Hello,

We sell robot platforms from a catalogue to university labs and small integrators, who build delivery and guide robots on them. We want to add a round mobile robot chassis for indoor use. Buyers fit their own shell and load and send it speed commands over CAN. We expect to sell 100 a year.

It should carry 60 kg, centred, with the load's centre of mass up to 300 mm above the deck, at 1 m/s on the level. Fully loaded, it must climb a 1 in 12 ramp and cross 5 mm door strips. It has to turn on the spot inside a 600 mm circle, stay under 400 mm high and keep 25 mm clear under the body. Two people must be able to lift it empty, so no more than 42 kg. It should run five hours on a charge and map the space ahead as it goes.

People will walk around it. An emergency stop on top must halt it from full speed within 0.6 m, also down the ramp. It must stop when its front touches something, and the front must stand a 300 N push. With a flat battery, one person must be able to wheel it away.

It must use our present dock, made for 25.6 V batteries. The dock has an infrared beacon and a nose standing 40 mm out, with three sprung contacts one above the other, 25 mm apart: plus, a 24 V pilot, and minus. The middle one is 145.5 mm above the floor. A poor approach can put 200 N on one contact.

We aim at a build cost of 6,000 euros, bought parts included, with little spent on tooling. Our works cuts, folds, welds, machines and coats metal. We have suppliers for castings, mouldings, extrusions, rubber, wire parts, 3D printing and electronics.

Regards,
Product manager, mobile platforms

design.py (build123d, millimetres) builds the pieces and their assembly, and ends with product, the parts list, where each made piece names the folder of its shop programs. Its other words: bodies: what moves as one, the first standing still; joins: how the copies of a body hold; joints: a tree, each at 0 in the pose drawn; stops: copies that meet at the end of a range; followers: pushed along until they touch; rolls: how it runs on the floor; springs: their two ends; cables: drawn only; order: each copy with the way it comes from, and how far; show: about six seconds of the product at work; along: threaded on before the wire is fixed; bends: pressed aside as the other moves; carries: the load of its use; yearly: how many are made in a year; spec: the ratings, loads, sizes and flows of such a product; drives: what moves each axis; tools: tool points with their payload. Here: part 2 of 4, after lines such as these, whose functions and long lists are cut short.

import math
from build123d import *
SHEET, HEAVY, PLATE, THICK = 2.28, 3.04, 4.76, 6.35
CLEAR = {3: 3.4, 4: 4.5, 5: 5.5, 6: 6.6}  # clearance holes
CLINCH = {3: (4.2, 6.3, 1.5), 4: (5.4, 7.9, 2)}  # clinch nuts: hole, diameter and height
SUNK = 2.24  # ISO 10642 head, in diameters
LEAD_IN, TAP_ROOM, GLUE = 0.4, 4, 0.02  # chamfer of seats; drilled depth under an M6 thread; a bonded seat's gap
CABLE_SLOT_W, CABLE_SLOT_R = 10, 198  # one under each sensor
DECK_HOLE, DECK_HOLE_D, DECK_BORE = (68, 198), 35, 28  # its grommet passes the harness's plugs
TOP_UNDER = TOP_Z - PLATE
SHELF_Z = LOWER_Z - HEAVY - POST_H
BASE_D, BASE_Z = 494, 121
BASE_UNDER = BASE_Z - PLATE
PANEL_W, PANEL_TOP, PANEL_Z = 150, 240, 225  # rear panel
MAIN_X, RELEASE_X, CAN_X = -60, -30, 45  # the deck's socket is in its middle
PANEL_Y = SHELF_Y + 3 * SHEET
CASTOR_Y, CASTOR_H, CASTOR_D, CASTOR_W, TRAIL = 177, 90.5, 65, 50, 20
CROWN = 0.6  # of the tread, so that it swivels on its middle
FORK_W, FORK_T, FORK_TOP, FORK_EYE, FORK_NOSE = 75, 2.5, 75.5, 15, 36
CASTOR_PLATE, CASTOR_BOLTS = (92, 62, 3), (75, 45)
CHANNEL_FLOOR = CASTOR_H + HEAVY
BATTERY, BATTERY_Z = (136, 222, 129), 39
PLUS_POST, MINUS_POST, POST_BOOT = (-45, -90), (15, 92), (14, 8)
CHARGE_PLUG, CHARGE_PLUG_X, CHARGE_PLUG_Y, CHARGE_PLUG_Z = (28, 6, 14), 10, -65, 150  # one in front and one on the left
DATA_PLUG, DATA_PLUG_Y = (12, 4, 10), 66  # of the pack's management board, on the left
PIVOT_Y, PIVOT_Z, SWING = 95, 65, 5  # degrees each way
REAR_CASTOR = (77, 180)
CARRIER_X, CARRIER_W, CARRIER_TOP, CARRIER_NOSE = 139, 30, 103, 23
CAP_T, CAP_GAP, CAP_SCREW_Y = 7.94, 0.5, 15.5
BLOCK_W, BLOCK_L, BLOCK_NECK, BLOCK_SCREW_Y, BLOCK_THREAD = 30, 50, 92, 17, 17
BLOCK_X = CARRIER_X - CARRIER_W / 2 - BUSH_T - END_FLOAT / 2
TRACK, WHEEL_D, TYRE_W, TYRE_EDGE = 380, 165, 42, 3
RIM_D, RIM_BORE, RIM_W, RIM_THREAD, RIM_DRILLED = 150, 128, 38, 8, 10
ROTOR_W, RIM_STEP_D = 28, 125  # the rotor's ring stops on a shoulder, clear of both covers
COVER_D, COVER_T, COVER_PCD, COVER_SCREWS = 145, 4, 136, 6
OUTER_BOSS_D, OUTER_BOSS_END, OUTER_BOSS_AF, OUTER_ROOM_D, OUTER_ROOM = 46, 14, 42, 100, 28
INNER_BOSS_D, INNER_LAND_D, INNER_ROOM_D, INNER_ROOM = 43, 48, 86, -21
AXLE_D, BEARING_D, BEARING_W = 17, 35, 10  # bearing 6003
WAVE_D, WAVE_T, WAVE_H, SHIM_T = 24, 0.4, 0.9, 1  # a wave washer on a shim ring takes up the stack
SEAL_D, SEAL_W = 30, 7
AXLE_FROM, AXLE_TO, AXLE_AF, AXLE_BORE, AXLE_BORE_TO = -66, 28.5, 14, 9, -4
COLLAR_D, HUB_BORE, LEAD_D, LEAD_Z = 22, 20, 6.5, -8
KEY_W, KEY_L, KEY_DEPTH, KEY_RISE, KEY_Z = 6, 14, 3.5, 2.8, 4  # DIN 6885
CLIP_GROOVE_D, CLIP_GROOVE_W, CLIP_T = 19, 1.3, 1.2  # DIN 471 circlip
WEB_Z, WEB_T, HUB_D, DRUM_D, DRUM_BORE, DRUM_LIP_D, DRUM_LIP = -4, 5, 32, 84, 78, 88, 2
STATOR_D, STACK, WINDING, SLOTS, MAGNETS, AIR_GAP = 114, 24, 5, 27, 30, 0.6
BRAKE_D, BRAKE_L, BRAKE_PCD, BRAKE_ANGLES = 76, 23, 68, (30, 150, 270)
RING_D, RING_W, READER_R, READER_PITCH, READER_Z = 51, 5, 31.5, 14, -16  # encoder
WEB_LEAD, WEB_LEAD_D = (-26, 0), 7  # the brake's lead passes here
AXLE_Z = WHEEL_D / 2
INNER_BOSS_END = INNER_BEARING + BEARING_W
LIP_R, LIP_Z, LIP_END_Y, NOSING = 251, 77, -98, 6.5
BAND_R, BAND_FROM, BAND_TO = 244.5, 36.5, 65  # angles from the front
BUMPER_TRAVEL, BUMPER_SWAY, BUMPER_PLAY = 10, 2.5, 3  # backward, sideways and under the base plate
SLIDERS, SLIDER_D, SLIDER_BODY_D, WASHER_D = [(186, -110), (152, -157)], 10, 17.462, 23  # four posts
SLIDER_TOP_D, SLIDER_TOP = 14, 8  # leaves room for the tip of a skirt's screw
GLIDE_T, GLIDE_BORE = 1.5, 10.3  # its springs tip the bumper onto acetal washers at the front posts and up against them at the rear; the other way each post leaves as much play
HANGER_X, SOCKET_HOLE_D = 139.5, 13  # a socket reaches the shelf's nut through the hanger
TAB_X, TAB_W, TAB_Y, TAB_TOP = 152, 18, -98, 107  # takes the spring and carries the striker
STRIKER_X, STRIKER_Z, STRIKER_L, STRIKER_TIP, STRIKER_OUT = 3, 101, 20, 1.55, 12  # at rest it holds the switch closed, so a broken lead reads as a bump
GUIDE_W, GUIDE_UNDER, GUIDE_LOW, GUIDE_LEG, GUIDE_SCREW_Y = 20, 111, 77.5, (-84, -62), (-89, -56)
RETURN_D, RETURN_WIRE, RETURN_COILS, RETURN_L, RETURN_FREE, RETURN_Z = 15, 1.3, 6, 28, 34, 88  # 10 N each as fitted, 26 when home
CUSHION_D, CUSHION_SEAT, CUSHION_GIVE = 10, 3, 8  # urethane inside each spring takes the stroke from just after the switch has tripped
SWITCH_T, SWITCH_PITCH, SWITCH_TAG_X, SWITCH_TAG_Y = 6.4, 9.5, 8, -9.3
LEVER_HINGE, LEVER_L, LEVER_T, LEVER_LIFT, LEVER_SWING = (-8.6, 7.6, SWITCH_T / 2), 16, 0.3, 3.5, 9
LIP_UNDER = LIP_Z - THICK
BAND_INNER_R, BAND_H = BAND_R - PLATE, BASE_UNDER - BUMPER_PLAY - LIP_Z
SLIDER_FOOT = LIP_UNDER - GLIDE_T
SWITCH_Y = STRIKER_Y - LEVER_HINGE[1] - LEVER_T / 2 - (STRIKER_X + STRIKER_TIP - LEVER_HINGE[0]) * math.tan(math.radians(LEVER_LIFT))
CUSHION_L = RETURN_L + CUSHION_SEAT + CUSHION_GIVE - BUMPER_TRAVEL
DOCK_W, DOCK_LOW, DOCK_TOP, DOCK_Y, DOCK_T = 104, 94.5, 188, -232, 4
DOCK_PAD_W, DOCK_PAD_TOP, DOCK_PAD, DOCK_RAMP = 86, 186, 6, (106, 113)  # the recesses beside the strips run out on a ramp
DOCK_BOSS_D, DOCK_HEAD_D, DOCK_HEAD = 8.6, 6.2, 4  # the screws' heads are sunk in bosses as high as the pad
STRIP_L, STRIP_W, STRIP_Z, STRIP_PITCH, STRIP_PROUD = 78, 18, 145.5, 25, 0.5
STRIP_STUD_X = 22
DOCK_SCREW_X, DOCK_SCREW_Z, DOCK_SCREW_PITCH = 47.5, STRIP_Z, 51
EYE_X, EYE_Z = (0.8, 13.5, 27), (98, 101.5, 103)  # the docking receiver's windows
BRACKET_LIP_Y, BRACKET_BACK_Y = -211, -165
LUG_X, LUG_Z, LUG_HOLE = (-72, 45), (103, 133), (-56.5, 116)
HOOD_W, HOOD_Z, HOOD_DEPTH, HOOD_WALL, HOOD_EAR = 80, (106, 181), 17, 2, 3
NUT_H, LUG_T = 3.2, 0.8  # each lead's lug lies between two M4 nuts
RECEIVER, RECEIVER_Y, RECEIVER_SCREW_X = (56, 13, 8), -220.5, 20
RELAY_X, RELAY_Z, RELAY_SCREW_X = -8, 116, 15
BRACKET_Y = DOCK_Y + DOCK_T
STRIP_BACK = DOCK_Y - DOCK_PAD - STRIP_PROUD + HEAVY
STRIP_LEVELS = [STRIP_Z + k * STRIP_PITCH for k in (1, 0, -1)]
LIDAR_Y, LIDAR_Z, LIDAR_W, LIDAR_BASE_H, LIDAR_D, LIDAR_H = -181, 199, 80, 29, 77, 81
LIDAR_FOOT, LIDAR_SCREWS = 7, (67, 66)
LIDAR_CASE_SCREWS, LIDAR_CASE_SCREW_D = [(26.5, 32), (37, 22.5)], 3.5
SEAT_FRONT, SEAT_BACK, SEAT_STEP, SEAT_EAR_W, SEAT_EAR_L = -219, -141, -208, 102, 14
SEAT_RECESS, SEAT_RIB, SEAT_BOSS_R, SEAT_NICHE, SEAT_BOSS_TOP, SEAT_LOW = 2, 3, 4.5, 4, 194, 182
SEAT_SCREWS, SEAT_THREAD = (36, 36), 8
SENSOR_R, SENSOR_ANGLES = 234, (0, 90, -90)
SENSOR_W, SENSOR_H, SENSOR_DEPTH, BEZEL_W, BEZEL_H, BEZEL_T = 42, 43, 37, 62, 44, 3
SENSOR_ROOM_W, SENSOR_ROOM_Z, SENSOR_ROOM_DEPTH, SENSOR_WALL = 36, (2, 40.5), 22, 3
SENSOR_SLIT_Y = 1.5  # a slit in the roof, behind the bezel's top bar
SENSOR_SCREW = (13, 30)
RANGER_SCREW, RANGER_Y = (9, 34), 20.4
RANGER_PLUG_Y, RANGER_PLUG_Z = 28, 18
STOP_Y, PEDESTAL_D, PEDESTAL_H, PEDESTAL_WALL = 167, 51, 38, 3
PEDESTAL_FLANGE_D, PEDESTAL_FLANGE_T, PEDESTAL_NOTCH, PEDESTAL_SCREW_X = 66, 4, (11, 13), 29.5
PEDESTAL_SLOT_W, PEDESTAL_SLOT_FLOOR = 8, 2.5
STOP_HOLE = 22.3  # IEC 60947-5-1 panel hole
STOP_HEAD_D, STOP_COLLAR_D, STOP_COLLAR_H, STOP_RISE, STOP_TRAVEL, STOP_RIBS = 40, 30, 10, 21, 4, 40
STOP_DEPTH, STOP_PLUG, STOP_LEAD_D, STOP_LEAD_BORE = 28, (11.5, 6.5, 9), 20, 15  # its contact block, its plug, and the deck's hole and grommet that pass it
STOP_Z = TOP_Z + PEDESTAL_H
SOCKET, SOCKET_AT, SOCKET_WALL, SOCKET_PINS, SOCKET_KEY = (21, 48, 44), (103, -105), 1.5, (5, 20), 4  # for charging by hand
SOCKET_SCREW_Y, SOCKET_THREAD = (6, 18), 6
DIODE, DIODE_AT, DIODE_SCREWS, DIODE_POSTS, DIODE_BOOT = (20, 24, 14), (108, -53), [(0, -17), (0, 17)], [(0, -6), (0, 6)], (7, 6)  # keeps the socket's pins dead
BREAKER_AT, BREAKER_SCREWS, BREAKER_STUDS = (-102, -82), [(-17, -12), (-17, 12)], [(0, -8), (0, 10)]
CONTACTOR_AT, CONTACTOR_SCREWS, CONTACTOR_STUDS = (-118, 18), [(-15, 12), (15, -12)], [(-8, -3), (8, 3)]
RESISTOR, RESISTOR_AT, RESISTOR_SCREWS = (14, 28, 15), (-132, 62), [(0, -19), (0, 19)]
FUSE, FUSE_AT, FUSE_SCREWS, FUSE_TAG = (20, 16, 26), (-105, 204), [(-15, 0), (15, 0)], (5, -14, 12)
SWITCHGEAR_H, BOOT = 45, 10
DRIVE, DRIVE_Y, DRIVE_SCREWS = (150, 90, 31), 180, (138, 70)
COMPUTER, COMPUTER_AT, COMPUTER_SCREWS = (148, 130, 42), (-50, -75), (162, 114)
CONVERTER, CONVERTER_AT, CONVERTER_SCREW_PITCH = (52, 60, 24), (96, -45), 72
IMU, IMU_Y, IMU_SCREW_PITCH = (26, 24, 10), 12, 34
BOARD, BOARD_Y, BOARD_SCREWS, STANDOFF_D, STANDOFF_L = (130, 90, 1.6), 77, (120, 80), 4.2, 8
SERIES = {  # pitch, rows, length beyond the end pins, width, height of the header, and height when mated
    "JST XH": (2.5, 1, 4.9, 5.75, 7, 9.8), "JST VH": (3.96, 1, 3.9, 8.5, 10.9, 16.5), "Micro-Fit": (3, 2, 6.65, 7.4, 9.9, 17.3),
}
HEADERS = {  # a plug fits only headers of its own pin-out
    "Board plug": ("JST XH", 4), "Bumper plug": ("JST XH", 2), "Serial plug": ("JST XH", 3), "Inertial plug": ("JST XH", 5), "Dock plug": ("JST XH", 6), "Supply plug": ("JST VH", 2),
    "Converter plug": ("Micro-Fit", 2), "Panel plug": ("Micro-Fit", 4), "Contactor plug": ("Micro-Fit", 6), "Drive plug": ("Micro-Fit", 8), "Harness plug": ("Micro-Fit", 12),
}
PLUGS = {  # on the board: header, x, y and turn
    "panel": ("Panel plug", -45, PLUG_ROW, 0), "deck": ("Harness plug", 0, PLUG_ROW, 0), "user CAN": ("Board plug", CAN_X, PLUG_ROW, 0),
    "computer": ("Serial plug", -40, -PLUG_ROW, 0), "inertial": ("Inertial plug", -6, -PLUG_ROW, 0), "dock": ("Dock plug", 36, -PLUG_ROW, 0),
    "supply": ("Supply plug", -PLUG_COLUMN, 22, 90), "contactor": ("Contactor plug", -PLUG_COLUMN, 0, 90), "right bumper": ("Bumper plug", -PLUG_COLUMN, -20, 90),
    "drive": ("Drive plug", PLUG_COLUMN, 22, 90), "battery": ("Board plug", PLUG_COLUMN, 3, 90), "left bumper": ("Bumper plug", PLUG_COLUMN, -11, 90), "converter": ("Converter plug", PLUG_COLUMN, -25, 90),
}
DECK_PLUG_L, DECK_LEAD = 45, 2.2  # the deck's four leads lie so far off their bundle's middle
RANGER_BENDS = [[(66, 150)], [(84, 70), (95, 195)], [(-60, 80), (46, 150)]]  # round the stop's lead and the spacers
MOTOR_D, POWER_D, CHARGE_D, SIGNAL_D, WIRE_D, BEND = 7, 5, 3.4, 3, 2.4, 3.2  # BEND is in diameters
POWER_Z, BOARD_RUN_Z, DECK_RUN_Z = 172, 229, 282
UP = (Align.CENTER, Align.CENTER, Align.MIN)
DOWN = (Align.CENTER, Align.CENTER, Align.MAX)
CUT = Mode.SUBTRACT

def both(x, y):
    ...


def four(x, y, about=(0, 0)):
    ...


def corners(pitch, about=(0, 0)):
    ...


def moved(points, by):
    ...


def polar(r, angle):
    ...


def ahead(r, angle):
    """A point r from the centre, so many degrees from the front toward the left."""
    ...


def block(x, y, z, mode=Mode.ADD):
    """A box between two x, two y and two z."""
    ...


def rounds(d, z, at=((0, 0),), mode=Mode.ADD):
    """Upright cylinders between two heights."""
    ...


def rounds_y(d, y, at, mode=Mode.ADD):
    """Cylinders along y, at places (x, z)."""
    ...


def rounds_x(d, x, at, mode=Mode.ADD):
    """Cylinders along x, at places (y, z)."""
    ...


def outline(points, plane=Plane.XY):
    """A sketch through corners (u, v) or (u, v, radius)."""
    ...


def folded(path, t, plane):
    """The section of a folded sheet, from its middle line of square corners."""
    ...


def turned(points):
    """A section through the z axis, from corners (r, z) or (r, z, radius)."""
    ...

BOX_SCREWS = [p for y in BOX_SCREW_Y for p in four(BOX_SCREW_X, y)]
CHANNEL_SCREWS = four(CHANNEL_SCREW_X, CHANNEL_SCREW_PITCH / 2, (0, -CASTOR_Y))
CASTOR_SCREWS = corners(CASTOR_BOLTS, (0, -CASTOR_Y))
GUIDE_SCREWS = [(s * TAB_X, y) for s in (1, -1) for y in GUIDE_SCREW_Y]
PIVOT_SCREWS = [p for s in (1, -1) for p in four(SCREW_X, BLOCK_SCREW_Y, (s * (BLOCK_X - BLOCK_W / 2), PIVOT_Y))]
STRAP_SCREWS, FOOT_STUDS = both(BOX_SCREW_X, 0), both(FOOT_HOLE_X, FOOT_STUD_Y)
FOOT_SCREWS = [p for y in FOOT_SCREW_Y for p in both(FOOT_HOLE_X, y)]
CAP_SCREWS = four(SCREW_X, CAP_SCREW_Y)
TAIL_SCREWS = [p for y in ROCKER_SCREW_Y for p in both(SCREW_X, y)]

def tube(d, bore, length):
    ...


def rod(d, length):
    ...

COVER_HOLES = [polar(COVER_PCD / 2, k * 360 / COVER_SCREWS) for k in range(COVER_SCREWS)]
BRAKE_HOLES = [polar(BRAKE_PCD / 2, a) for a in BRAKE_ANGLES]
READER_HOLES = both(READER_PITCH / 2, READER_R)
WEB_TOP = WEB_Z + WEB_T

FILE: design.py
def make_rotor():
    inside, magnet = STATOR_D / 2 + AIR_GAP, 3
    with BuildPart() as rotor:
        with BuildSketch():
            Circle(inside + magnet)
            Circle(inside, mode=CUT)
            with PolarLocations(inside, MAGNETS):
                Rectangle(2 * magnet - 1, 1, mode=CUT)  # between the magnets
        extrude(amount=STACK / 2, both=True)
        with BuildSketch():
            Circle(RIM_BORE / 2 - GLUE)
            Circle(inside + magnet, mode=CUT)
        extrude(amount=ROTOR_W / 2, both=True)
    return rotor.part


def make_brake():
    top = WEB_TOP + BRAKE_L
    with BuildPart() as brake:
        rounds(BRAKE_D, (WEB_TOP, top))
        rounds(HUB_D + 2, (WEB_TOP, top), mode=CUT)
        rounds(OUTER_BOSS_D + 3, (OUTER_BOSS_END - 1, top), mode=CUT)
        rounds(BRAKE_PCD - 6, (top - 4.6, top - 1.4), mode=CUT)  # the disc runs between armature and pressure plate
        rounds(CLEAR[3], (WEB_TOP, top), BRAKE_HOLES, CUT)
    return brake.part


def make_brake_disc():
    top = WEB_TOP + BRAKE_L
    with BuildPart() as disc:
        with BuildSketch(Plane.XY.offset(top - 4.5)):
            Circle(OUTER_BOSS_D / 2 + 0.1)
            Rectangle(OUTER_BOSS_AF + 0.2, BRAKE_D, mode=Mode.INTERSECT)
        hub = extrude(amount=3, mode=Mode.PRIVATE)
        rounds(BRAKE_PCD - 7, (top - 4.5, top - 1.5))
        add(hub, mode=CUT)
    return disc.part


def make_encoder_ring():
    with BuildPart() as ring:
        rounds(RING_D, (INNER_BOSS_END - RING_W, INNER_BOSS_END))
        rounds(INNER_BOSS_D + 2 * GLUE, (INNER_BOSS_END - RING_W, INNER_BOSS_END), mode=CUT)
    return ring.part


def make_encoder_reader():
    with BuildPart() as reader:
        block((-11, 11), (RING_D / 2 + 0.5, READER_R + 4), (READER_Z, WEB_Z))
        rounds(CLEAR[3], (READER_Z, WEB_Z), READER_HOLES, CUT)
    return reader.part


def make_bearing_inner():
    with BuildPart() as ring:
        rounds(22.8, (0, BEARING_W))
        rounds(AXLE_D, (0, BEARING_W), mode=CUT)
        chamfer(ring.edges().filter_by(GeomType.CIRCLE).group_by(SortBy.RADIUS)[0], 0.3)
    return ring.part


def make_bearing_outer():
    with BuildPart() as ring:
        rounds(BEARING_D, (0, BEARING_W))
        chamfer(ring.edges().filter_by(GeomType.CIRCLE), 0.3)
        rounds(23, (0, BEARING_W), mode=CUT)
        for z in ((0, 0.3), (BEARING_W - 0.3, BEARING_W)):
            rounds(30, z, mode=CUT)  # its seals lie below the faces
    return ring.part


def make_wave_washer():
    rise = (WAVE_H - WAVE_T) / 2
    rim = lambda d: Edge.make_spline([(*polar(d / 2, a), rise + rise * math.cos(math.radians(3 * a))) for a in range(0, 360, 10)], periodic=True)
    with BuildPart() as washer:
        extrude(Face.make_surface_from_curves(rim(AXLE_D + 0.2), rim(WAVE_D)), WAVE_T, dir=(0, 0, 1))
    return washer.part


def make_shim_ring():
    return tube(WAVE_D, AXLE_D + 0.1, SHIM_T)


def make_cord_grip():
    with BuildPart() as grip:
        rounds(AXLE_BORE + 3, (AXLE_FROM - 0.8, AXLE_FROM))
        rounds(AXLE_BORE + 0.3, (AXLE_FROM, AXLE_FROM + 10))
        rounds(MOTOR_D, (AXLE_FROM - 0.8, AXLE_FROM + 10), mode=CUT)
    return grip.part


def make_web_sleeve():
    return tube(WEB_LEAD_D + 0.2, 5, WEB_T)


def make_lead_sleeve():
    with BuildPart() as sleeve:
        rounds_x(LEAD_D + 0.15, (-COLLAR_D / 2 - 1, -AXLE_BORE / 2), [(0, LEAD_Z)])
        rounds_x(LEAD_D - 0.7, (-COLLAR_D, 0), [(0, LEAD_Z)], CUT)
    return sleeve.part


def make_shaft_seal():
    r, out = AXLE_D / 2, SEAL_D / 2
    with BuildPart() as seal:
        revolve(turned([(out - 0.5, 0), (out, 0.7), (out, SEAL_W - 0.7), (out - 0.5, SEAL_W - 0.1), (out - 1.8, SEAL_W - 0.1), (out - 1.8, 2), (r + 2.1, 2), (r + 2.5, 6), (r + 1.6, 6.6), (r, 5), (r + 1.4, 2), (r + 1.5, 0)]), Axis.Z)
    return seal.part


def make_circlip():
    r, width, lug, gap = CLIP_GROOVE_D / 2, 2.6, 4, 3.6
    with BuildPart() as clip:
        with BuildSketch():
            with Locations((0, 0.2 * width)):
                Circle(r + 0.8 * width)
            with Locations(*both((gap + lug) / 2, -0.6 * r)):
                Rectangle(lug, r + lug, align=(Align.CENTER, Align.MAX))
            Circle(r + lug, mode=Mode.INTERSECT)
            Circle(r, mode=CUT)
            Rectangle(gap, r + 2 * lug, align=(Align.CENTER, Align.MAX), mode=CUT)
            with Locations(*both((gap + lug) / 2, -10.9)):
                Circle(1, mode=CUT)  # for the pliers
        extrude(amount=CLIP_T)
    return clip.part


def make_key():
    with BuildPart() as key:
        with BuildSketch():
            SlotOverall(KEY_L, KEY_W)
        extrude(amount=KEY_W)
        chamfer(key.faces().sort_by(Axis.Z)[0].edges() + key.faces().sort_by(Axis.Z)[-1].edges(), 0.3)
    return key.part


# ---------------------------------------------------------------- castor (swivel axis on z, floor at z = 0)

def make_castor_plate():
    under, crown = CASTOR_H - CASTOR_PLATE[2], FORK_TOP - FORK_T
    with BuildPart() as plate:
        with BuildSketch(Plane.XY.offset(under)):
            RectangleRounded(*CASTOR_PLATE[:2], 6)
        extrude(amount=CASTOR_PLATE[2])
        revolve(turned([(0, under), (24, under), (28, FORK_TOP + 5.2), (6, FORK_TOP + 5.2), (6, crown - 0.2), (11, crown - 0.2), (9, crown - 3), (0, crown - 3)]), Axis.Z)  # upper race and king pin
        rounds(CLEAR[6], (under, CASTOR_H), corners(CASTOR_BOLTS), CUT)
    return plate.part


def make_castor_fork():
    r, axle = FORK_W / 2, CASTOR_D / 2
    with BuildPart() as fork:
        with BuildSketch():
            Circle(r)
            Rectangle(FORK_W, r, align=(Align.CENTER, Align.MAX))
        extrude(amount=FORK_TOP)
        with BuildSketch():
            Circle(r - FORK_T)
            Rectangle(FORK_W - 2 * FORK_T, FORK_W, align=(Align.CENTER, Align.MAX))
        extrude(amount=FORK_TOP - FORK_T, mode=CUT)
        side = [(-FORK_NOSE, FORK_TOP), (-TRAIL - FORK_EYE, axle - FORK_EYE, FORK_EYE - 1), (-TRAIL + FORK_EYE, axle - FORK_EYE, FORK_EYE - 1), (r, 50), (r, FORK_TOP)]
        extrude(outline(side, Plane.YZ), FORK_W, both=True, mode=Mode.INTERSECT)
        revolve(turned([(0, FORK_TOP), (30, FORK_TOP), (28, FORK_TOP + 5), (0, FORK_TOP + 5)]), Axis.Z)  # lower race
        rounds(12.2, (FORK_TOP - FORK_T, CASTOR_H), mode=CUT)
        rounds_x(10, (FORK_T - r, r - FORK_T), [(-TRAIL, axle)])  # riveted axle
        for s in (1, -1):
            rounds_x(11, (s * (CASTOR_W / 2 + 0.2), s * (r - FORK_T)), [(-TRAIL, axle)])
    return fork.part


def make_castor_wheel():
    at = [(-TRAIL, CASTOR_D / 2)]
    w, tread = CASTOR_W / 2, CASTOR_D / 2 - TRAIL
    with BuildPart() as wheel:
        with BuildSketch(Plane.XY.offset(CASTOR_D / 2)):
            with BuildLine():
                ThreePointArc((-w, tread - CROWN), (0, tread), (w, tread - CROWN))
                Polyline((w, tread - CROWN), (w, -TRAIL), (-w, -TRAIL), (-w, tread - CROWN))
            make_face()
        revolve(axis=Axis((0, *at[0]), (1, 0, 0)))
        fillet([e for e in wheel.edges() if e.is_closed], 4)
        for s in (1, -1):
            rounds_x(CASTOR_D - 18, (s * (CASTOR_W / 2 - 3), s * CASTOR_W / 2), at, CUT)
        rounds_x(24, (-CASTOR_W / 2, CASTOR_W / 2), at)
        rounds_x(10.1, (-CASTOR_W, CASTOR_W), at, CUT)
    return wheel.part


# ---------------------------------------------------------------- bumper

STRIKERS = {s: (s * TAB_X + STRIKER_X, STRIKER_Z) for s in (1, -1)}
GLIDES = [Pos(x, y, z) for at, z in zip(SLIDERS, (LIP_UNDER + PLATE, SLIDER_FOOT)) for x, y in both(*at)]


def make_bumper_lip():
    with BuildPart() as lip:
        with BuildSketch():
            Circle(LIP_R)
            Circle(BAND_INNER_R, mode=CUT)
            with Locations((0, LIP_END_Y)):
                Rectangle(2 * LIP_R, LIP_R, align=(Align.CENTER, Align.MAX), mode=Mode.INTERSECT)
        extrude(amount=THICK)
    return lip.part


def make_bumper_nosing():
    half, nose, r = math.degrees(math.acos(-LIP_END_Y / LIP_R)), LIP_R + NOSING, 3
    with BuildPart() as nosing:
        section = [(LIP_R, 0), (nose, 0, r), (nose, THICK, r), (LIP_R, THICK)]
        revolve(outline(section, Plane.XZ.rotated((0, 0, -90 - half))), Axis.Z, 2 * half)
    return nosing.part


def make_bumper_band():
    with BuildPart() as band:
        revolve(turned([(BAND_INNER_R, 0), (BAND_R, 0), (BAND_R, BAND_H), (BAND_INNER_R, BAND_H)]), Axis.Z, BAND_TO - BAND_FROM)
    return band.part


def bumper_slot():
    """About its post at rest. Flanks of 45 degrees centre the bumper at both ends, and turn a push from the side into a stroke."""
    apex, side = SLIDER_D / 2 * math.sqrt(2), SLIDER_D / 2 + BUMPER_SWAY
    half = [(0, apex, 3), (side, apex - side, 2), (side, side - apex - BUMPER_TRAVEL, 2)]
    return outline(half + [(-x, -y - BUMPER_TRAVEL, r) for x, y, r in half])


def hanger(s):
    """s is 1 on the left and -1 on the right."""
    first, last = (HANGER_X, -math.sqrt(BAND_INNER_R**2 - HANGER_X**2)), (math.sqrt(BAND_INNER_R**2 - LIP_END_Y**2), LIP_END_Y)
    notch, root, mid = TAB_X + TAB_W / 2 + PLATE, TAB_Y - 3 * PLATE, LIP_UNDER + PLATE / 2
    side = lambda points: [(s * x, y) for x, y in points]
    with BuildPart() as piece:
        with BuildSketch(Plane.XY.offset(LIP_UNDER)):
            with BuildLine():
                ThreePointArc(*side([first, ahead(BAND_INNER_R, (BAND_FROM + BAND_TO) / 2), last]))
                Polyline(*side([last, (notch, LIP_END_Y), (notch, root), (HANGER_X, root), first]))
            make_face()
        extrude(amount=PLATE, dir=(0, 0, 1))
        for x, y in side(SLIDERS):
            extrude(Pos(x, y, LIP_UNDER) * bumper_slot(), PLATE, dir=(0, 0, 1), mode=CUT)
        rounds(SOCKET_HOLE_D, (LIP_UNDER, LIP_UNDER + PLATE), side(FOOT_STUDS[:1]), CUT)
        extrude(folded([(root - 1, mid), (TAB_Y - PLATE / 2, mid), (TAB_Y - PLATE / 2, TAB_TOP)], PLATE, Plane.YZ.offset(s * TAB_X)), TAB_W / 2, both=True)
        rounds_y(4, (TAB_Y - PLATE, TAB_Y), [STRIKERS[s]], CUT)  # M4
    return piece.part


def make_left_hanger():
    return hanger(1)


def make_right_hanger():
    return hanger(-1)


def slider_section():
    pin, body, end, step, top, c = SLIDER_D / 2, SLIDER_BODY_D / 2, SLIDER_TOP_D / 2, PLATE + 2 * GLIDE_T, BASE_UNDER - SLIDER_FOOT, LEAD_IN
    return [(pin - c, 0), (pin, c), (pin, step), (body - c, step), (body, step + c), (body, top - SLIDER_TOP - body + end), (end, top - SLIDER_TOP), (end, top - c), (end - c, top)]


def make_bumper_post():
    section = slider_section()
    with BuildPart() as post:
        revolve(turned([(CLEAR[6] / 2, 0), *section, (CLEAR[6] / 2, section[-1][1])]), Axis.Z)
    return post.part


def make_bumper_washer():
    return tube(WASHER_D, CLEAR[6], HEAVY)


def make_glide_washer():
    return tube(WASHER_D, GLIDE_BORE, GLIDE_T)


def bumper_guide(s):
    x, switch_top, floor = s * TAB_X, STRIKER_Z + SWITCH_T / 2, TAB_Y + RETURN_L
    across = (x - GUIDE_W / 2, x + GUIDE_W / 2)
    with BuildPart() as guide:
        block(across, (SWITCH_Y - 5, GUIDE_SCREW_Y[1] + 6), (GUIDE_UNDER, BASE_UNDER))
        fillet(guide.edges().filter_by(Axis.Z).group_by(Axis.Y)[-1], 5)
        block(across, (SWITCH_Y - 5, SWITCH_Y + 5), (switch_top, GUIDE_UNDER))
        block(across, GUIDE_LEG, (GUIDE_LOW, GUIDE_UNDER))
        rounds(CLEAR[4], (GUIDE_UNDER, BASE_UNDER), [(x, y) for y in GUIDE_SCREW_Y], CUT)
        rounds(1.7, (switch_top, switch_top + 7.5), moved(both(SWITCH_PITCH / 2, 0), (x, SWITCH_Y)), CUT)
        rounds_y(RETURN_D + 0.8, (GUIDE_LEG[0], floor), [(x, RETURN_Z)], CUT)
        rounds_y(CUSHION_D - 0.4, (floor, floor + CUSHION_SEAT), [(x, RETURN_Z)], CUT)
        rounds_y(CLEAR[4], GUIDE_LEG, [STRIKERS[s]], CUT)  # the striker goes in through it, and its key
    return guide.part


def make_left_bumper_guide():
    return bumper_guide(1)


def make_right_bumper_guide():
    return bumper_guide(-1)


def make_bumper_spring():
    return tube(RETURN_D, RETURN_D - 2 * RETURN_WIRE, RETURN_L)


def make_bumper_buffer():
    return rod(CUSHION_D, CUSHION_L)


def make_striker():
    with BuildPart() as striker:
        rounds(4, (-STRIKER_L, 0))
        chamfer(striker.edges().group_by(Axis.Z)[0], 2 - STRIKER_TIP)
        with BuildSketch():
            RegularPolygon(1, 6, major_radius=False)
        extrude(amount=-3, mode=CUT)
    return striker.part


def make_bumper_switch():
    with BuildPart() as switch:
        block((-9.9, 9.9), (-2.9, 7.3), (0, SWITCH_T))
        rounds(2.35, (0, SWITCH_T), both(SWITCH_PITCH / 2, 0), CUT)
        rounds(1.3, (1.3, SWITCH_T - 1.3), [LEVER_HINGE[:2]], CUT)
        for x in (-SWITCH_TAG_X, 0.8, SWITCH_TAG_X):
            block((x - 0.25, x + 0.25), (SWITCH_TAG_Y, -2.9), (1.6, SWITCH_T - 1.6))
    return switch.part


def make_bumper_switch_lever():
    with BuildPart() as lever:
        with Locations(Location(LEVER_HINGE, (0, 0, LEVER_LIFT))):
            Cylinder(0.6, 3.6)
            Box(LEVER_L, LEVER_T, 3.6, align=(Align.MIN, Align.CENTER, Align.CENTER))
    return lever.part


# ---------------------------------------------------------------- docking contacts

DOCK_SCREWS = four(DOCK_SCREW_X, DOCK_SCREW_PITCH / 2, (0, DOCK_SCREW_Z))
HOOD_SCREWS = both(DOCK_SCREW_X, DOCK_SCREW_Z)
STRIP_STUDS = [p for z in STRIP_LEVELS for p in both(STRIP_STUD_X, z)]
HOOD_Y = BRACKET_Y + HEAVY


def make_contact_bracket():
    front, back, floor, top = BRACKET_Y + HEAVY / 2, BRACKET_BACK_Y + HEAVY / 2, CHANNEL_FLOOR + HEAVY / 2, DOCK_TOP - HEAVY / 2
    wall, rear = (BRACKET_Y, HOOD_Y), (BRACKET_BACK_Y, BRACKET_BACK_Y + HEAVY)
    with BuildPart() as bracket:
        extrude(folded([(BRACKET_LIP_Y, top), (front, top), (front, floor), (back, floor), (back, LUG_Z[1])], HEAVY, Plane.YZ), DOCK_W / 2, both=True)
        extrude(outline([(0, LUG_Z[0]), (0, LUG_Z[1]), (LUG_X[0], LUG_Z[1], 5), (LUG_X[0], LUG_Z[0], 8)], Plane.XZ.offset(-BRACKET_BACK_Y)), HEAVY, dir=(0, 1, 0))
        block((-LIDAR_W / 2 - 1, LIDAR_W / 2 + 1), (BRACKET_Y, BRACKET_LIP_Y), (DOCK_TOP - 2 * HEAVY, DOCK_TOP), CUT)  # the lidar seat's nose stands between two ears
        block((-RECEIVER[0] / 2 - 2, RECEIVER[0] / 2 + 2), (BRACKET_Y, RECEIVER_Y + 14), (CHANNEL_FLOOR, CHANNEL_FLOOR + RECEIVER[2] + 3), CUT)
        with BuildSketch(Plane.XZ.offset(-HOOD_Y)):
            with Locations((0, STRIP_Z)):
                RectangleRounded(2 * STRIP_STUD_X + 18, 2 * STRIP_PITCH + 12, 5)  # clears the studs
        extrude(amount=HEAVY, mode=CUT)
        rounds(CLEAR[6], (CHANNEL_FLOOR, CHANNEL_FLOOR + HEAVY), CASTOR_SCREWS[:2], CUT)
        rounds_y(3, wall, DOCK_SCREWS + HOOD_SCREWS, CUT)
        rounds_y(CLEAR[4], rear, [(RELAY_SCREW_X, RELAY_Z)], CUT)
        rounds_y(12, rear, [LUG_HOLE], CUT)
    return bracket.part


def make_contact_carrier():
    face = DOCK_Y - DOCK_PAD
    through = (face, BRACKET_Y)
    with BuildPart() as carrier:
        block((-DOCK_W / 2, DOCK_W / 2), (DOCK_Y, BRACKET_Y), (DOCK_LOW, DOCK_TOP))
        fillet(carrier.edges().filter_by(Axis.Y), 2)
        block((-DOCK_PAD_W / 2, DOCK_PAD_W / 2), (face, DOCK_Y), (DOCK_LOW, DOCK_PAD_TOP))
        extrude(outline([(BRACKET_Y, DOCK_LOW), (face, DOCK_LOW), (face, DOCK_RAMP[0]), (DOCK_Y, DOCK_RAMP[1]), (BRACKET_Y, DOCK_RAMP[1])], Plane.YZ), DOCK_W / 2, both=True)
        rounds_y(DOCK_BOSS_D, (face, DOCK_Y), DOCK_SCREWS)
        for x, z in DOCK_SCREWS:
            block((x, math.copysign(DOCK_PAD_W / 2, x)), (face, DOCK_Y), (z - DOCK_BOSS_D / 2, z + DOCK_BOSS_D / 2))
        rounds_y(DOCK_HEAD_D, (face, face + DOCK_HEAD), DOCK_SCREWS, CUT)
        with BuildSketch(Plane.XZ.offset(-STRIP_BACK)):
            with Locations(*[(0, z) for z in STRIP_LEVELS]):
                SlotOverall(STRIP_L + 0.6, STRIP_W + 0.6)
        extrude(amount=DOCK_PAD, mode=CUT)
        rounds_y(CLEAR[4], through, STRIP_STUDS, CUT)
        rounds_y(6.5, (face, STRIP_BACK + 1.5), STRIP_STUDS, CUT)
        rounds_y(CLEAR[3], through, DOCK_SCREWS, CUT)
        rounds_y(4, (BRACKET_Y - 1.5, BRACKET_Y), HOOD_SCREWS, CUT)  # room for the tips of the cover's screws
        for s in (1, -1):
            block((s * EYE_X[0], s * EYE_X[1]), through, (DOCK_LOW, EYE_Z[1]), CUT)
            block((s * (EYE_X[1] - 0.5), s * EYE_X[2]), through, (EYE_Z[0], EYE_Z[2]), CUT)
    return carrier.part


def make_contact_strip():
    with BuildPart() as strip:
        with BuildSketch():
            SlotOverall(STRIP_L, STRIP_W)
        extrude(amount=HEAVY)
    return strip.part


def make_contact_cover():
    back, w = HOOD_Y + HOOD_DEPTH, HOOD_WALL
    with BuildPart() as cover:
        block((-HOOD_W / 2, HOOD_W / 2), (HOOD_Y, back), HOOD_Z)
        fillet(cover.edges().filter_by(Axis.Y), 4)
        block((-DOCK_W / 2, DOCK_W / 2), (HOOD_Y, HOOD_Y + HOOD_EAR), (DOCK_SCREW_Z - 6, DOCK_SCREW_Z + 6))
        with BuildSketch(Plane.XZ.offset(w - back)):
            with Locations((0, sum(HOOD_Z) / 2)):
                RectangleRounded(HOOD_W - 2 * w, HOOD_Z[1] - HOOD_Z[0] - 2 * w, 2)
        extrude(amount=HOOD_DEPTH, mode=CUT)
        rounds_y(CLEAR[3], (HOOD_Y, back), HOOD_SCREWS, CUT)
        rounds_y(7, (HOOD_Y, back), [(RELAY_X, z) for z in STRIP_LEVELS], CUT)  # the leads
    return cover.part


def make_ring_terminal():
    with BuildPart() as terminal:
        rounds(8, (0, LUG_T))
        block((0, 8), (-1.7, 1.7), (0, LUG_T))
        rounds_x(4.9, (7, 18), [(0, 2.45)])
        rounds(4.3, (0, LUG_T), mode=CUT)
    return terminal.part


def make_docking_receiver():
    with BuildPart() as receiver:
        Box(*RECEIVER, align=UP)
        rounds(CLEAR[3], (0, RECEIVER[2]), both(RECEIVER_SCREW_X, 0), CUT)
        rounds_y(4, (-RECEIVER[1] / 2 - 0.8, 0), both(7, RECEIVER[2] - 3.5) + both(14, RECEIVER[2] - 2.1))
    return receiver.part


def make_charge_relay():
    with BuildPart() as relay:
        block((-14, 14), (0, 26), (-14, 14))
        block((14, RELAY_SCREW_X - RELAY_X + 7), (0, 2.5), (-7, 7))
        block((-12, 12), (3, 23), (14, 22))  # its plug
        rounds_y(CLEAR[4], (0, 3), [(RELAY_SCREW_X - RELAY_X, 0)], CUT)
    return relay.part


# ---------------------------------------------------------------- lidar, sensors and stop

SEAT_EARS = both((SEAT_EAR_W + LIDAR_W) / 4, SEAT_BACK - SEAT_EAR_L / 2)  # tapped M3 for a shell's window, which is screwed on from above


def seat_plan():
    w, ear, face, niche, r = LIDAR_W / 2, SEAT_EAR_W / 2, SEAT_FRONT + SEAT_RECESS, SEAT_BOSS_R + SEAT_NICHE, 1.8
    half = [(SEAT_BOSS_R, SEAT_FRONT, SEAT_BOSS_R - 1), (SEAT_BOSS_R, face + SEAT_NICHE, r), (niche, face + SEAT_NICHE, r), (niche, face, 0.5), (w - SEAT_RIB - 2, face, r), (w - SEAT_RIB, SEAT_FRONT, 0.5),
            (w, SEAT_FRONT, 1), (w, SEAT_BACK - SEAT_EAR_L, 5), (ear, SEAT_BACK - SEAT_EAR_L, 4), (ear, SEAT_BACK, 4)]
    return half + [(-x, y, r) for x, y, r in half[::-1]]


def make_lidar_seat():
    with BuildPart() as seat:
        extrude(outline(seat_plan(), Plane.XY.offset(SEAT_LOW)), LIDAR_Z - SEAT_LOW, dir=(0, 0, 1))
        block((-SEAT_EAR_W, SEAT_EAR_W), (SEAT_STEP, SEAT_BACK), (SEAT_LOW, SHELF_Z), CUT)  # its nose hangs ahead of the shelf's tongue
        block((-SEAT_BOSS_R - 2, SEAT_BOSS_R + 2), (SEAT_FRONT, SEAT_FRONT + SEAT_RECESS + SEAT_NICHE), (SEAT_BOSS_TOP, LIDAR_Z), CUT)
        rounds(4, (SEAT_LOW, LIDAR_Z), corners(SEAT_SCREWS, (0, LIDAR_Y)), CUT)
        rounds(3, (LIDAR_Z - SEAT_THREAD, LIDAR_Z), corners(LIDAR_SCREWS, (0, LIDAR_Y)), CUT)
        rounds(2.5, (LIDAR_Z - SEAT_THREAD - 2, LIDAR_Z), corners(LIDAR_SCREWS, (0, LIDAR_Y)), CUT)
        rounds(3, (SEAT_LOW, LIDAR_Z), SEAT_EARS, CUT)
    return seat.part


def make_lidar_base():
    w, x, y = LIDAR_W / 2, LIDAR_SCREWS[0] / 2, LIDAR_SCREWS[1] / 2
    with BuildPart() as base:
        with BuildSketch():
            RectangleRounded(LIDAR_W, LIDAR_W, 5)
        extrude(amount=LIDAR_BASE_H)
        fillet(base.edges().group_by(Axis.Z)[-1], 0.9)
        fillet(base.edges().group_by(Axis.Z)[0], 2)
        block((6.5 - x, x - 6.5), (-w, w), (0, 4), CUT)
        for s in (1, -1):
            block((6.5 - x, x - 6.5), (s * (w - 14), s * w), (0, LIDAR_BASE_H - 6), CUT)
            for rib in (-20, 20):
                block((rib - 1, rib + 1), (s * (w - 14), s * (w - 2)), (4, LIDAR_BASE_H - 6))
            for side in (1, -1):
                block((side * (x - 4), side * (x + 4)), (s * (y - 5), s * w), (LIDAR_FOOT, LIDAR_BASE_H), CUT)  # screw pockets
        rounds(LIDAR_D + 1, (4, LIDAR_BASE_H))
        rounds(CLEAR[3], (0, LIDAR_BASE_H), corners(LIDAR_SCREWS), CUT)
        rounds(LIDAR_CASE_SCREW_D, (LIDAR_BASE_H - 0.5, LIDAR_BASE_H), [p for at in LIDAR_CASE_SCREWS for p in four(*at)], CUT)  # the sunk heads of its case's screws
    return base.part


def make_lidar_hood():
    with BuildPart() as hood:
        rounds(LIDAR_D, (LIDAR_BASE_H, LIDAR_H))
        fillet(hood.edges().group_by(Axis.Z)[-1], 1)
    return hood.part

def make_sensor_housing():
    w, room, back = SENSOR_W / 2, SENSOR_ROOM_W / 2, SENSOR_ROOM_DEPTH + SENSOR_WALL
    with BuildPart() as housing:
        block((-BEZEL_W / 2, BEZEL_W / 2), (0, BEZEL_T), (0, BEZEL_H))
        block((1 - w, w - 1), (BEZEL_T, BEZEL_T + 1), (0, SENSOR_H - 1))  # a shell's edge sits in this groove
        block((-w, w), (BEZEL_T + 1, SENSOR_DEPTH), (0, SENSOR_H))
        block((-room, room), (0, SENSOR_ROOM_DEPTH), SENSOR_ROOM_Z, CUT)
        block((-room, room), (SENSOR_SLIT_Y, BEZEL_T + 1), (SENSOR_ROOM_Z[1], BEZEL_H), CUT)
        rounds_y(SENSOR_ROOM_W - 6, (back + 5, SENSOR_DEPTH), [(0, SENSOR_H / 2 + 4)], CUT)  # reaches the ranger's plug
        block((-CABLE_SLOT_W / 2, CABLE_SLOT_W / 2), (SENSOR_ROOM_DEPTH, SENSOR_DEPTH - 2), (0, SENSOR_H / 2 + 6), CUT)
        for s in (1, -1):
            block((s * (w - 1.5), s * w), (BEZEL_T + 1, BEZEL_T + 14), (0, 3), CUT)
        rounds_y(1.7, (SENSOR_ROOM_DEPTH, back + 3), both(*RANGER_SCREW), CUT)
        rounds(2.3, (0, 9.5), both(*SENSOR_SCREW), CUT)
    return housing.part


def make_ranger():
    with BuildPart() as ranger:
        block((0.5 - SENSOR_ROOM_W / 2, SENSOR_ROOM_W / 2 - 0.5), (RANGER_Y, SENSOR_ROOM_DEPTH), (SENSOR_ROOM_Z[0] + 0.5, SENSOR_ROOM_Z[1] - 0.5))
        block((-4, 4), (SENSOR_ROOM_DEPTH, RANGER_PLUG_Y + 4), (RANGER_PLUG_Z, RANGER_PLUG_Z + 6))  # its plug
        rounds_y(2.4, (RANGER_Y, SENSOR_ROOM_DEPTH), both(*RANGER_SCREW), CUT)
    return ranger.part


def make_ranger_eyes():
    with BuildPart() as eyes:
        rounds_y(13.5, (8, RANGER_Y), [(0, 21.5)])
        rounds_y(5.5, (8, RANGER_Y), both(6, 7.5))
        block((-6, 6), (RANGER_Y - 1, RANGER_Y), (7.5, 21.5))  # their holder
    return eyes.part


def make_stop_pedestal():
    with BuildPart() as pedestal:
        rounds(PEDESTAL_FLANGE_D, (0, PEDESTAL_FLANGE_T))
        for s in (1, -1):
            block((s * PEDESTAL_D / 2, s * PEDESTAL_FLANGE_D), (-PEDESTAL_SLOT_W / 2, PEDESTAL_SLOT_W / 2), (PEDESTAL_SLOT_FLOOR, PEDESTAL_FLANGE_T), CUT)
        rounds(PEDESTAL_D, (0, PEDESTAL_H))
        rounds(PEDESTAL_D - 2 * PEDESTAL_WALL, (0, PEDESTAL_H - PEDESTAL_WALL), mode=CUT)
        rounds(STOP_HOLE, (0, PEDESTAL_H), mode=CUT)
        block((-PEDESTAL_NOTCH[0] / 2, PEDESTAL_NOTCH[0] / 2), (-PEDESTAL_FLANGE_D, 0), (0, PEDESTAL_NOTCH[1]), CUT)
        rounds(CLEAR[3], (0, PEDESTAL_FLANGE_T), both(PEDESTAL_SCREW_X, 0), CUT)
    return pedestal.part


def make_stop_body():
    with BuildPart() as body:
        rounds(STOP_COLLAR_D, (0, STOP_COLLAR_H))
        rounds(22, (-13, 0))
        rounds(20, (-STOP_DEPTH, -13))  # contact block
        rounds(STOP_COLLAR_D - 2.7, (1.5, STOP_COLLAR_H), mode=CUT)
    return body.part


def make_stop_head():
    r, stem, skirt = STOP_HEAD_D / 2, STOP_COLLAR_D / 2 - 1.5, STOP_COLLAR_H + STOP_TRAVEL
    with BuildPart() as head:
        revolve(turned([(0, 1.5 + STOP_TRAVEL), (stem, 1.5 + STOP_TRAVEL), (stem, skirt), (stem + 1.5, skirt), (r, STOP_RISE - 4.5), (r, STOP_RISE - 1.5, 1.5), (stem, STOP_RISE), (0, STOP_RISE)]), Axis.Z)
        with PolarLocations(r, STOP_RIBS):
            Box(1.2, 1.2, 2 * STOP_RISE, mode=CUT)  # the grip that twists it free
    return head.part


def make_stop_plug():
    w, l, h = STOP_PLUG
    with BuildPart() as plug:
        Box(w, l, h, align=DOWN)
        block((-1, 1), (l / 2, l / 2 + 0.8), (-h, 0))  # its key
    return plug.part


def make_stop_nut():
    return tube(29, 22, 6)


# ---------------------------------------------------------------- electrics

def make_battery():
    with BuildPart() as battery:
        Box(*BATTERY, align=UP)
        fillet(battery.edges().filter_by(Axis.Y).group_by(Axis.Z)[0], 5)
        rounds(POST_BOOT[0], (BATTERY[2], BATTERY[2] + POST_BOOT[1]), [PLUS_POST, MINUS_POST])  # booted posts
        w, out, h = CHARGE_PLUG
        level = (CHARGE_PLUG_Z - BATTERY_Z - h / 2, CHARGE_PLUG_Z - BATTERY_Z + h / 2)
        block((CHARGE_PLUG_X - w / 2, CHARGE_PLUG_X + w / 2), (-BATTERY[1] / 2 - out, 0), level)
        block((0, BATTERY[0] / 2 + out), (CHARGE_PLUG_Y - w / 2, CHARGE_PLUG_Y + w / 2), level)
        w, out, h = DATA_PLUG
        block((0, BATTERY[0] / 2 + out), (DATA_PLUG_Y - w / 2, DATA_PLUG_Y + w / 2), (CHARGE_PLUG_Z - BATTERY_Z - h / 2, CHARGE_PLUG_Z - BATTERY_Z + h / 2))
    return battery.part


def make_charge_socket():
    w, l, h = SOCKET
    with BuildPart() as socket:
        Box(w, l, h, align=UP)
        block((SOCKET_WALL - w / 2, w / 2 - SOCKET_WALL), (-l / 2, 0), (SOCKET_WALL, h - SOCKET_WALL), CUT)
        block((-SOCKET_KEY / 2, SOCKET_KEY / 2), (-l / 2, 0), (0, SOCKET_WALL), CUT)  # for the plug's key
        rounds_y(4, (3 - l / 2, 0), [(0, z) for z in SOCKET_PINS])
        rounds(4, (0, SOCKET_THREAD), [(0, y) for y in SOCKET_SCREW_Y], CUT)
    return socket.part


def make_charge_diode():
    w, l, h = DIODE
    with BuildPart() as diode:
        with BuildSketch():
            RectangleRounded(w, l + 20, 4)
        extrude(amount=3.5)
        Box(w, l, h, align=UP)
        rounds(DIODE_BOOT[0], (h, h + DIODE_BOOT[1]), DIODE_POSTS)  # booted terminals
        rounds(CLEAR[4], (0, 3.5), DIODE_SCREWS, CUT)
    return diode.part


def make_breaker():
    with BuildPart() as breaker:
        block((-25, 8), (-23, 23), (0, 3.5))
        block((-8, 8), (-19, 19), (0, SWITCHGEAR_H))
        rounds(BOOT, (SWITCHGEAR_H, SWITCHGEAR_H + BOOT), BREAKER_STUDS)  # booted studs
        rounds_y(9, (-26, -19), [(0, 24)])  # its button: pulled, it parts the battery from every load
        rounds(CLEAR[4], (0, 3.5), BREAKER_SCREWS, CUT)
    return breaker.part


def make_contactor():
    with BuildPart() as contactor:
        with BuildSketch():
            RectangleRounded(42, 34, 5)
        extrude(amount=3.5)
        rounds(28, (0, SWITCHGEAR_H))
        rounds(BOOT, (SWITCHGEAR_H, SWITCHGEAR_H + BOOT), CONTACTOR_STUDS)  # booted studs
        rounds(CLEAR[4], (0, 3.5), CONTACTOR_SCREWS, CUT)
    return contactor.part


def make_precharge_resistor():
    w, l, h = RESISTOR
    with BuildPart() as resistor:
        Box(w, l + 20, 3.5, align=UP)
        Box(w, l, h, align=UP)
        for x in (-4, 0, 4):
            block((x - 1, x + 1), (-l / 2, l / 2), (h - 2, h), CUT)  # between its fins
        rounds(CLEAR[4], (0, 3.5), RESISTOR_SCREWS, CUT)
    return resistor.part


def make_fuse_holder():
    w, l, h = FUSE
    with BuildPart() as holder:
        with BuildSketch():
            RectangleRounded(w + 20, l, 4)
        extrude(amount=3.5)
        Box(w, l, h, align=UP)
        fillet(holder.edges().group_by(Axis.Z)[-1], 2)  # the cover over the fuse
        rounds_y(7, (FUSE_TAG[1], 0), both(FUSE_TAG[0], FUSE_TAG[2]))  # booted terminals
        rounds(CLEAR[4], (0, 3.5), FUSE_SCREWS, CUT)
    return holder.part


def make_servo_drive():
    w, l, h = DRIVE
    with BuildPart() as drive:
        Box(w, l, 3.5, align=UP)
        Box(w - 26, l, h, align=UP)
        block((-30, 30), (8 - l / 2, 22 - l / 2), (h, h + 8))  # supply and CAN terminals
        for s in (1, -1):
            block((s * (w / 2 - 13), s * (w / 2 - 3)), (-20, 20), (10, 26))  # motor plugs
        for k in range(-5, 6):
            block((k * 10 - 1.5, k * 10 + 1.5), (-10, l / 2 - 6), (h - 2, h), CUT)
        rounds(CLEAR[4], (0, 3.5), corners(DRIVE_SCREWS), CUT)
    return drive.part


def make_computer():
    w, l, h = COMPUTER
    with BuildPart() as computer:
        Box(w, l, h, align=UP)
        for k in range(-8, 9):
            block((k * 8 - 2, k * 8 + 2), (-l / 2, l / 2), (h - 6, h), CUT)  # between the fins
        with BuildSketch():
            with Locations(*[(0, s * COMPUTER_SCREWS[1] / 2) for s in (1, -1)]):
                RectangleRounded(COMPUTER_SCREWS[0] + 10, 16, 5)  # its ears
        extrude(amount=2.5)
        rounds(CLEAR[4], (0, 2.5), corners(COMPUTER_SCREWS), CUT)
    return computer.part


def make_converter():
    w, l, h = CONVERTER
    with BuildPart() as converter:
        Box(w, l, h, align=UP)
        Box(16, CONVERTER_SCREW_PITCH + 10, 2.5, align=UP)
        for k in range(-3, 4):
            block((k * 7 - 1.5, k * 7 + 1.5), (-l / 2, l / 2), (h - 4, h), CUT)
        rounds(CLEAR[4], (0, 2.5), [(0, -CONVERTER_SCREW_PITCH / 2), (0, CONVERTER_SCREW_PITCH / 2)], CUT)
    return converter.part


def make_inertial_unit():
    with BuildPart() as unit:
        Box(*IMU, align=UP)
        Box(IMU_SCREW_PITCH + 8, 10, 3, align=UP)
        rounds(CLEAR[3], (0, 3), both(IMU_SCREW_PITCH / 2, 0), CUT)
    return unit.part


def make_control_board():
    with BuildPart() as board:
        with BuildSketch():
            Rectangle(*BOARD[:2])
        extrude(amount=BOARD[2])
        rounds(3.2, (0, BOARD[2]), corners(BOARD_SCREWS), CUT)
        rounds(1.7, (0, BOARD[2]), moved([(0, s * SERIES["JST VH"][0] / 2) for s in (1, -1)], PLUGS["supply"][1:3]), CUT)  # the supply's pins
    return board.part


def header(name):
    """A header of the board, with its plug in it."""
    series, ways = HEADERS[name]
    pitch, rows, ends, width, height, mated = SERIES[series]
    length = (ways // rows - 1) * pitch + ends
    with BuildPart() as plug:
        Box(length, width, height, align=UP)
        Box(length - 1.8, width - 1.7, mated, align=UP)
        block((-1, 1), (-width / 2, 0), (height, mated))  # its key
    return plug.part


def make_main_switch():
    with BuildPart() as body:
        rounds(23, (0, 2))
        fillet(body.edges().group_by(Axis.Z)[-1], 1)
        rounds(19.7, (-14, 0))
        for s in (1, -1):  # sprung wings
            extrude(outline([(s * 9, -SHEET - 0.05), (s * 10.6, -SHEET - 0.05), (s * 9.6, -13), (s * 9, -13)], Plane.XZ), 2.5, both=True)
        Sphere(8.5, mode=CUT)
        for y in (-3.5, 3.5):
            block((-2.4, 2.4), (y - 0.4, y + 0.4), (-22, -14))
    return body.part


def make_main_switch_rocker():
    with BuildPart() as rocker:
        with Locations(Rot(10, 0, 0)):
            Sphere(8.3)
            with Locations((0, 0, 2.8)):
                Box(20, 20, 10, align=UP, mode=CUT)
            with Locations((0, 0, -4)):
                Box(20, 20, 10, align=DOWN, mode=CUT)
    return rocker.part


def make_can_socket():
    with BuildPart() as socket:
        rounds(16, (-7.5, 11.5))
        rounds(19, (-2.5, 0))
        rounds(13.2, (1, 11.5), mode=CUT)
        block((-1.1, 1.1), (6, 7.2), (1, 11.5), CUT)  # for the plug's key
        rounds(1.5, (-12, 9.5), [polar(3.8, 45 + 90 * k) for k in range(4)])
    return socket.part


def make_can_socket_nut():
    with BuildPart() as nut:
        with BuildSketch():
            RegularPolygon(9, 6, major_radius=False)
            Circle(8, mode=CUT)
        extrude(amount=2)
    return nut.part


def make_deck_socket():
    with BuildPart() as socket:
        rounds(20, (-8.5, 13))
        rounds(24, (-2.5, 0))
        rounds(17, (1, 13), mode=CUT)
        block((-1.1, 1.1), (8, 9.1), (1, 13), CUT)  # for the plug's key
        rounds(1, (-13.5, 1), [polar(6, 40 * k) for k in range(9)] + [polar(2.3, 120 * k) for k in range(3)])  # solder cups
    return socket.part


def make_deck_socket_nut():
    with BuildPart() as nut:
        with BuildSketch():
            RegularPolygon(11.5, 6, major_radius=False)
            Circle(10, mode=CUT)
        extrude(amount=2)
    return nut.part


def make_deck_plug():
    end = DECK_PLUG_L
    with BuildPart() as plug:
        with BuildSketch(Plane.XY.offset(3.5)):
            Circle(11.75)
            with PolarLocations(11.75, 30):
                Rectangle(0.7, 0.8, mode=CUT)  # the ring's grip
        extrude(amount=12)
        rounds(20, (3.5, 12), mode=CUT)
        revolve(turned([(0, 0), (8.35, 0), (8.35, 15.5), (10.5, 15.5), (10.5, end - 11), (7, end - 8), (7, end), (0, end)]), Axis.Z)
        block((-10.5, 10.5), (-2.5, 2.5), (end - 6, end - 1))  # its cable clamp
    return plug.part


def grommet(hole, bore, t):
    """Its barbed end, below the panel, is pushed through the hole."""
    r = hole / 2
    with BuildPart() as ring:
        revolve(turned([(bore / 2, -2), (r - 0.2, -2), (r + 0.6, 0), (r, 0), (r, t), (r + 2, t), (r + 2, t + 2, 1), (bore / 2, t + 2)]), Axis.Z)
    return ring.part


def make_cable_clip():
    middle = TOP_UNDER - DECK_RUN_Z
    with BuildPart() as clip:
        Box(14, 14, 1.2, align=UP)
        Box(6, 6, middle + 3, align=UP)
        rounds_y(SIGNAL_D + 0.2, (-3, 3), [(0, middle)], CUT)
        block((-0.8, 0.8), (-3, 3), (middle, middle + 3), CUT)
    return clip.part


# ---------------------------------------------------------------- fasteners

def screw(standard, d, length):
    """ISO4762 cap, ISO7380 button or ISO10642 countersunk socket screws, and pan-head tapping screws."""
    if standard == "ISO4762":
        r, top, key = {3: 2.75, 4: 3.5, 5: 4.25, 6: 5}[d], d, d - 1 if d > 3 else 2.5
        head = [(r, 0), (r, 0.9 * d), (r - 0.1 * d, top)]
    elif standard == "ISO7380":
        r, top, key = {3: 2.85, 4: 3.8, 5: 4.75, 6: 5.25}[d], 0.55 * d, {3: 2, 4: 2.5, 5: 3, 6: 4}[d]
        head = [(r, 0), (r, 0.15 * top), (0.8 * r, 0.65 * top), (0.5 * r, top)]
    elif standard == "ISO10642":
        r, top, key = SUNK * d / 2, 0, {3: 2, 6: 4}[d]
        head = [(d / 2, d / 2 - r), (r, 0)]
    else:
        r, top, key = 0.95 * d, 0.83 * d, 0.6 * d
        head = [(r, 0), (r, 0.5 * top), (0.65 * r, top)]
    tip = 0.12 * d if standard != "TAPPING" else 0.38 * d
    with BuildPart() as piece:
        revolve(turned([(0, -length), (d / 2 - tip, -length), (d / 2, tip * (2 if standard == "TAPPING" else 1) - length), *([] if top == 0 else [(d / 2, 0)]), *head, (0, top)]), Axis.Z)
        with BuildSketch(Plane.XY.offset(top)):
            RegularPolygon(key / 2, 6, major_radius=False)
        extrude(amount=-0.35 * d, mode=CUT)
    return piece.part


def nut(d, af, height, collar=0):
    with BuildPart() as piece:
        with BuildSketch():
            RegularPolygon(af / 2, 6, major_radius=False)
        extrude(amount=height)
        rounds(af - 0.6, (0, height + collar))
        rounds(d, (0, height + collar), mode=CUT)
    return piece.part


def clinch_nut(d):
    hole, outside, height = CLINCH[d]
    with BuildPart() as piece:
        rounds(outside, (0, height))
        rounds(hole, (-0.9, 0))
        rounds(d, (-0.9, height), mode=CUT)
    return piece.part


def clinch_stud(d, length):
    with BuildPart() as stud:
        rounds(d, (0, length))
        chamfer(stud.edges().group_by(Axis.Z)[-1], 0.12 * d)
    return stud.part


def weld_stud(d, length):
    with BuildPart() as stud:
        rounds(d + 1.5, (0, 1))
        rounds(d, (0, length))
        chamfer(stud.edges().group_by(Axis.Z)[-1], 0.1 * d)
    return stud.part


# ---------------------------------------------------------------- places

SIDES = [Rot(0, 0, 0), Rot(0, 0, 180)]  # left and right; front and rear
OVER = Rot(180, 0, 0)
FORWARD, BACKWARD, OUTWARD = Rot(90, 0, 0), Rot(-90, 0, 0), Rot(0, 90, 0)  # where a piece's own z points
HUBS = [s * Pos(TRACK / 2, 0, AXLE_Z) * OUTWARD for s in SIDES]
CARRIERS = [Pos(s * CARRIER_X, 0) for s in (1, -1)]
BLOCKS = [Pos(s * BLOCK_X, PIVOT_Y) * side for s, side in zip((1, -1), SIDES)]
ROCKER_PLATES = [Pos(0, 0, CASTOR_H), Pos(0, 0, CASTOR_H + THICK) * Rot(0, 180, 0)]
CASTORS = [Pos(0, -CASTOR_Y), *[Pos(x, y) * SIDES[1] for x, y in both(*REAR_CASTOR)]]
SWITCHES = [Pos(s * TAB_X, SWITCH_Y, STRIKER_Z - SWITCH_T / 2) for s in (1, -1)]
STOP = Pos(0, STOP_Y, STOP_Z)
MAIN_SWITCH, RELEASE_SWITCH = (Pos(x, PANEL_Y, PANEL_Z) * BACKWARD for x in (MAIN_X, RELEASE_X))
CAN_SOCKET, DECK_SOCKET = (Pos(x, PANEL_Y - SHEET, PANEL_Z) * BACKWARD for x in (CAN_X, 0))
LIDAR = Pos(0, LIDAR_Y, LIDAR_Z)
CAP_Z = AXLE_Z - AXLE_AF / 2 - CAP_T
STOP_DROP, *RANGER_DROPS = moved([(i * DECK_LEAD, j * DECK_LEAD) for i, j in ((-1, 1), (1, -1), (1, 1), (-1, -1))], DECK_HOLE)
RANGER_RUNS = [[ahead(SENSOR_R - RANGER_PLUG_Y, a), *bends, drop] for a, bends, drop in zip(SENSOR_ANGLES, RANGER_BENDS, RANGER_DROPS)]
CLIPS = [(*RANGER_RUNS[run][leg:leg + 2], part) for run, leg, part in ((0, 0, 0.3), (0, 0, 0.8), (1, 0, 0.5), (1, 1, 0.6), (2, 0, 0.5), (2, 1, 0.6))]


def on(points, z, turn=Rot()):
    return [Pos(x, y, z) * turn for x, y in points]


def on_y(points, y, turn):
    return [Pos(x, y, z) * turn for x, z in points]


def clip_on(start, end, part):
    """Under the top deck, that part of the way along a cable."""
    way = Vector(end) - Vector(start)
    return Pos(Vector(*start, TOP_UNDER) + way * part) * Rot(0, 0, math.degrees(math.atan2(-way.X, way.Y))) * OVER


def inside_corner(x, y, z, t, rise):
    """Where a gusset stands in the corner (x, z), filling y to y + t."""
    normal = -math.copysign(1, x) * -rise
    return Plane((x, y + (t if normal < 0 else 0), z), (-math.copysign(1, x), 0, 0), (0, normal, 0)).location


# Every machine screw without a lock nut goes in with threadlocker, and the motor's covers with sealant.
# The cap screws take 3.5 N m: 11 kN on the axle's flats. The slider screws take 4 N m.
FASTENERS = {  # standard, thread, length and places
    "Cover screw": ("ISO10642", 3, 10, [h * Pos(x, y, s * (RIM_W / 2 + COVER_T)) * Rot(90 - 90 * s, 0, 0) for h in HUBS for s in (-1, 1) for x, y in COVER_HOLES]),
    "Brake screw": ("ISO4762", 3, 30, [h * p for h in HUBS for p in on(BRAKE_HOLES, WEB_TOP + BRAKE_L)]),
    "Reader screw": ("ISO4762", 3, 16, [h * p for h in HUBS for p in on(READER_HOLES, READER_Z, OVER)]),
    "Cap screw": ("ISO4762", 6, 20, [c * p for c in CARRIERS for p in on(CAP_SCREWS, CAP_Z, OVER)]),
    "Rocker screw": ("ISO7380", 6, 18, [c * p for c in CARRIERS for p in on(TAIL_SCREWS, CASTOR_H + THICK)]),
    "Pin screw": ("ISO10642", 6, 16, [b * Pos(-BLOCK_W, 0, PIVOT_Z) * Rot(0, -90, 0) for b in BLOCKS]),
    "Pivot screw": ("ISO4762", 6, 20, on(PIVOT_SCREWS, BASE_Z)),
    "Guide screw": ("ISO7380", 4, 10, on(GUIDE_SCREWS, GUIDE_UNDER, OVER)),
    "Box screw": ("ISO7380", 5, 8, on(BOX_SCREWS, BASE_Z + HEAVY)),
    "Channel screw": ("ISO4762", 5, 10, on(CHANNEL_SCREWS, BASE_UNDER - HEAVY, OVER)),
    "Strap screw": ("ISO7380", 5, 8, on(STRAP_SCREWS, BASE_Z + SHEET)),
    "Foot screw": ("ISO7380", 5, 8, on(FOOT_SCREWS, BASE_Z + SHEET)),
    "Bracket screw": ("ISO7380", 6, 18, on(CASTOR_SCREWS[:2], CHANNEL_FLOOR + HEAVY)),
    "Castor screw": ("ISO7380", 6, 16, on(CASTOR_SCREWS[2:], CHANNEL_FLOOR)),
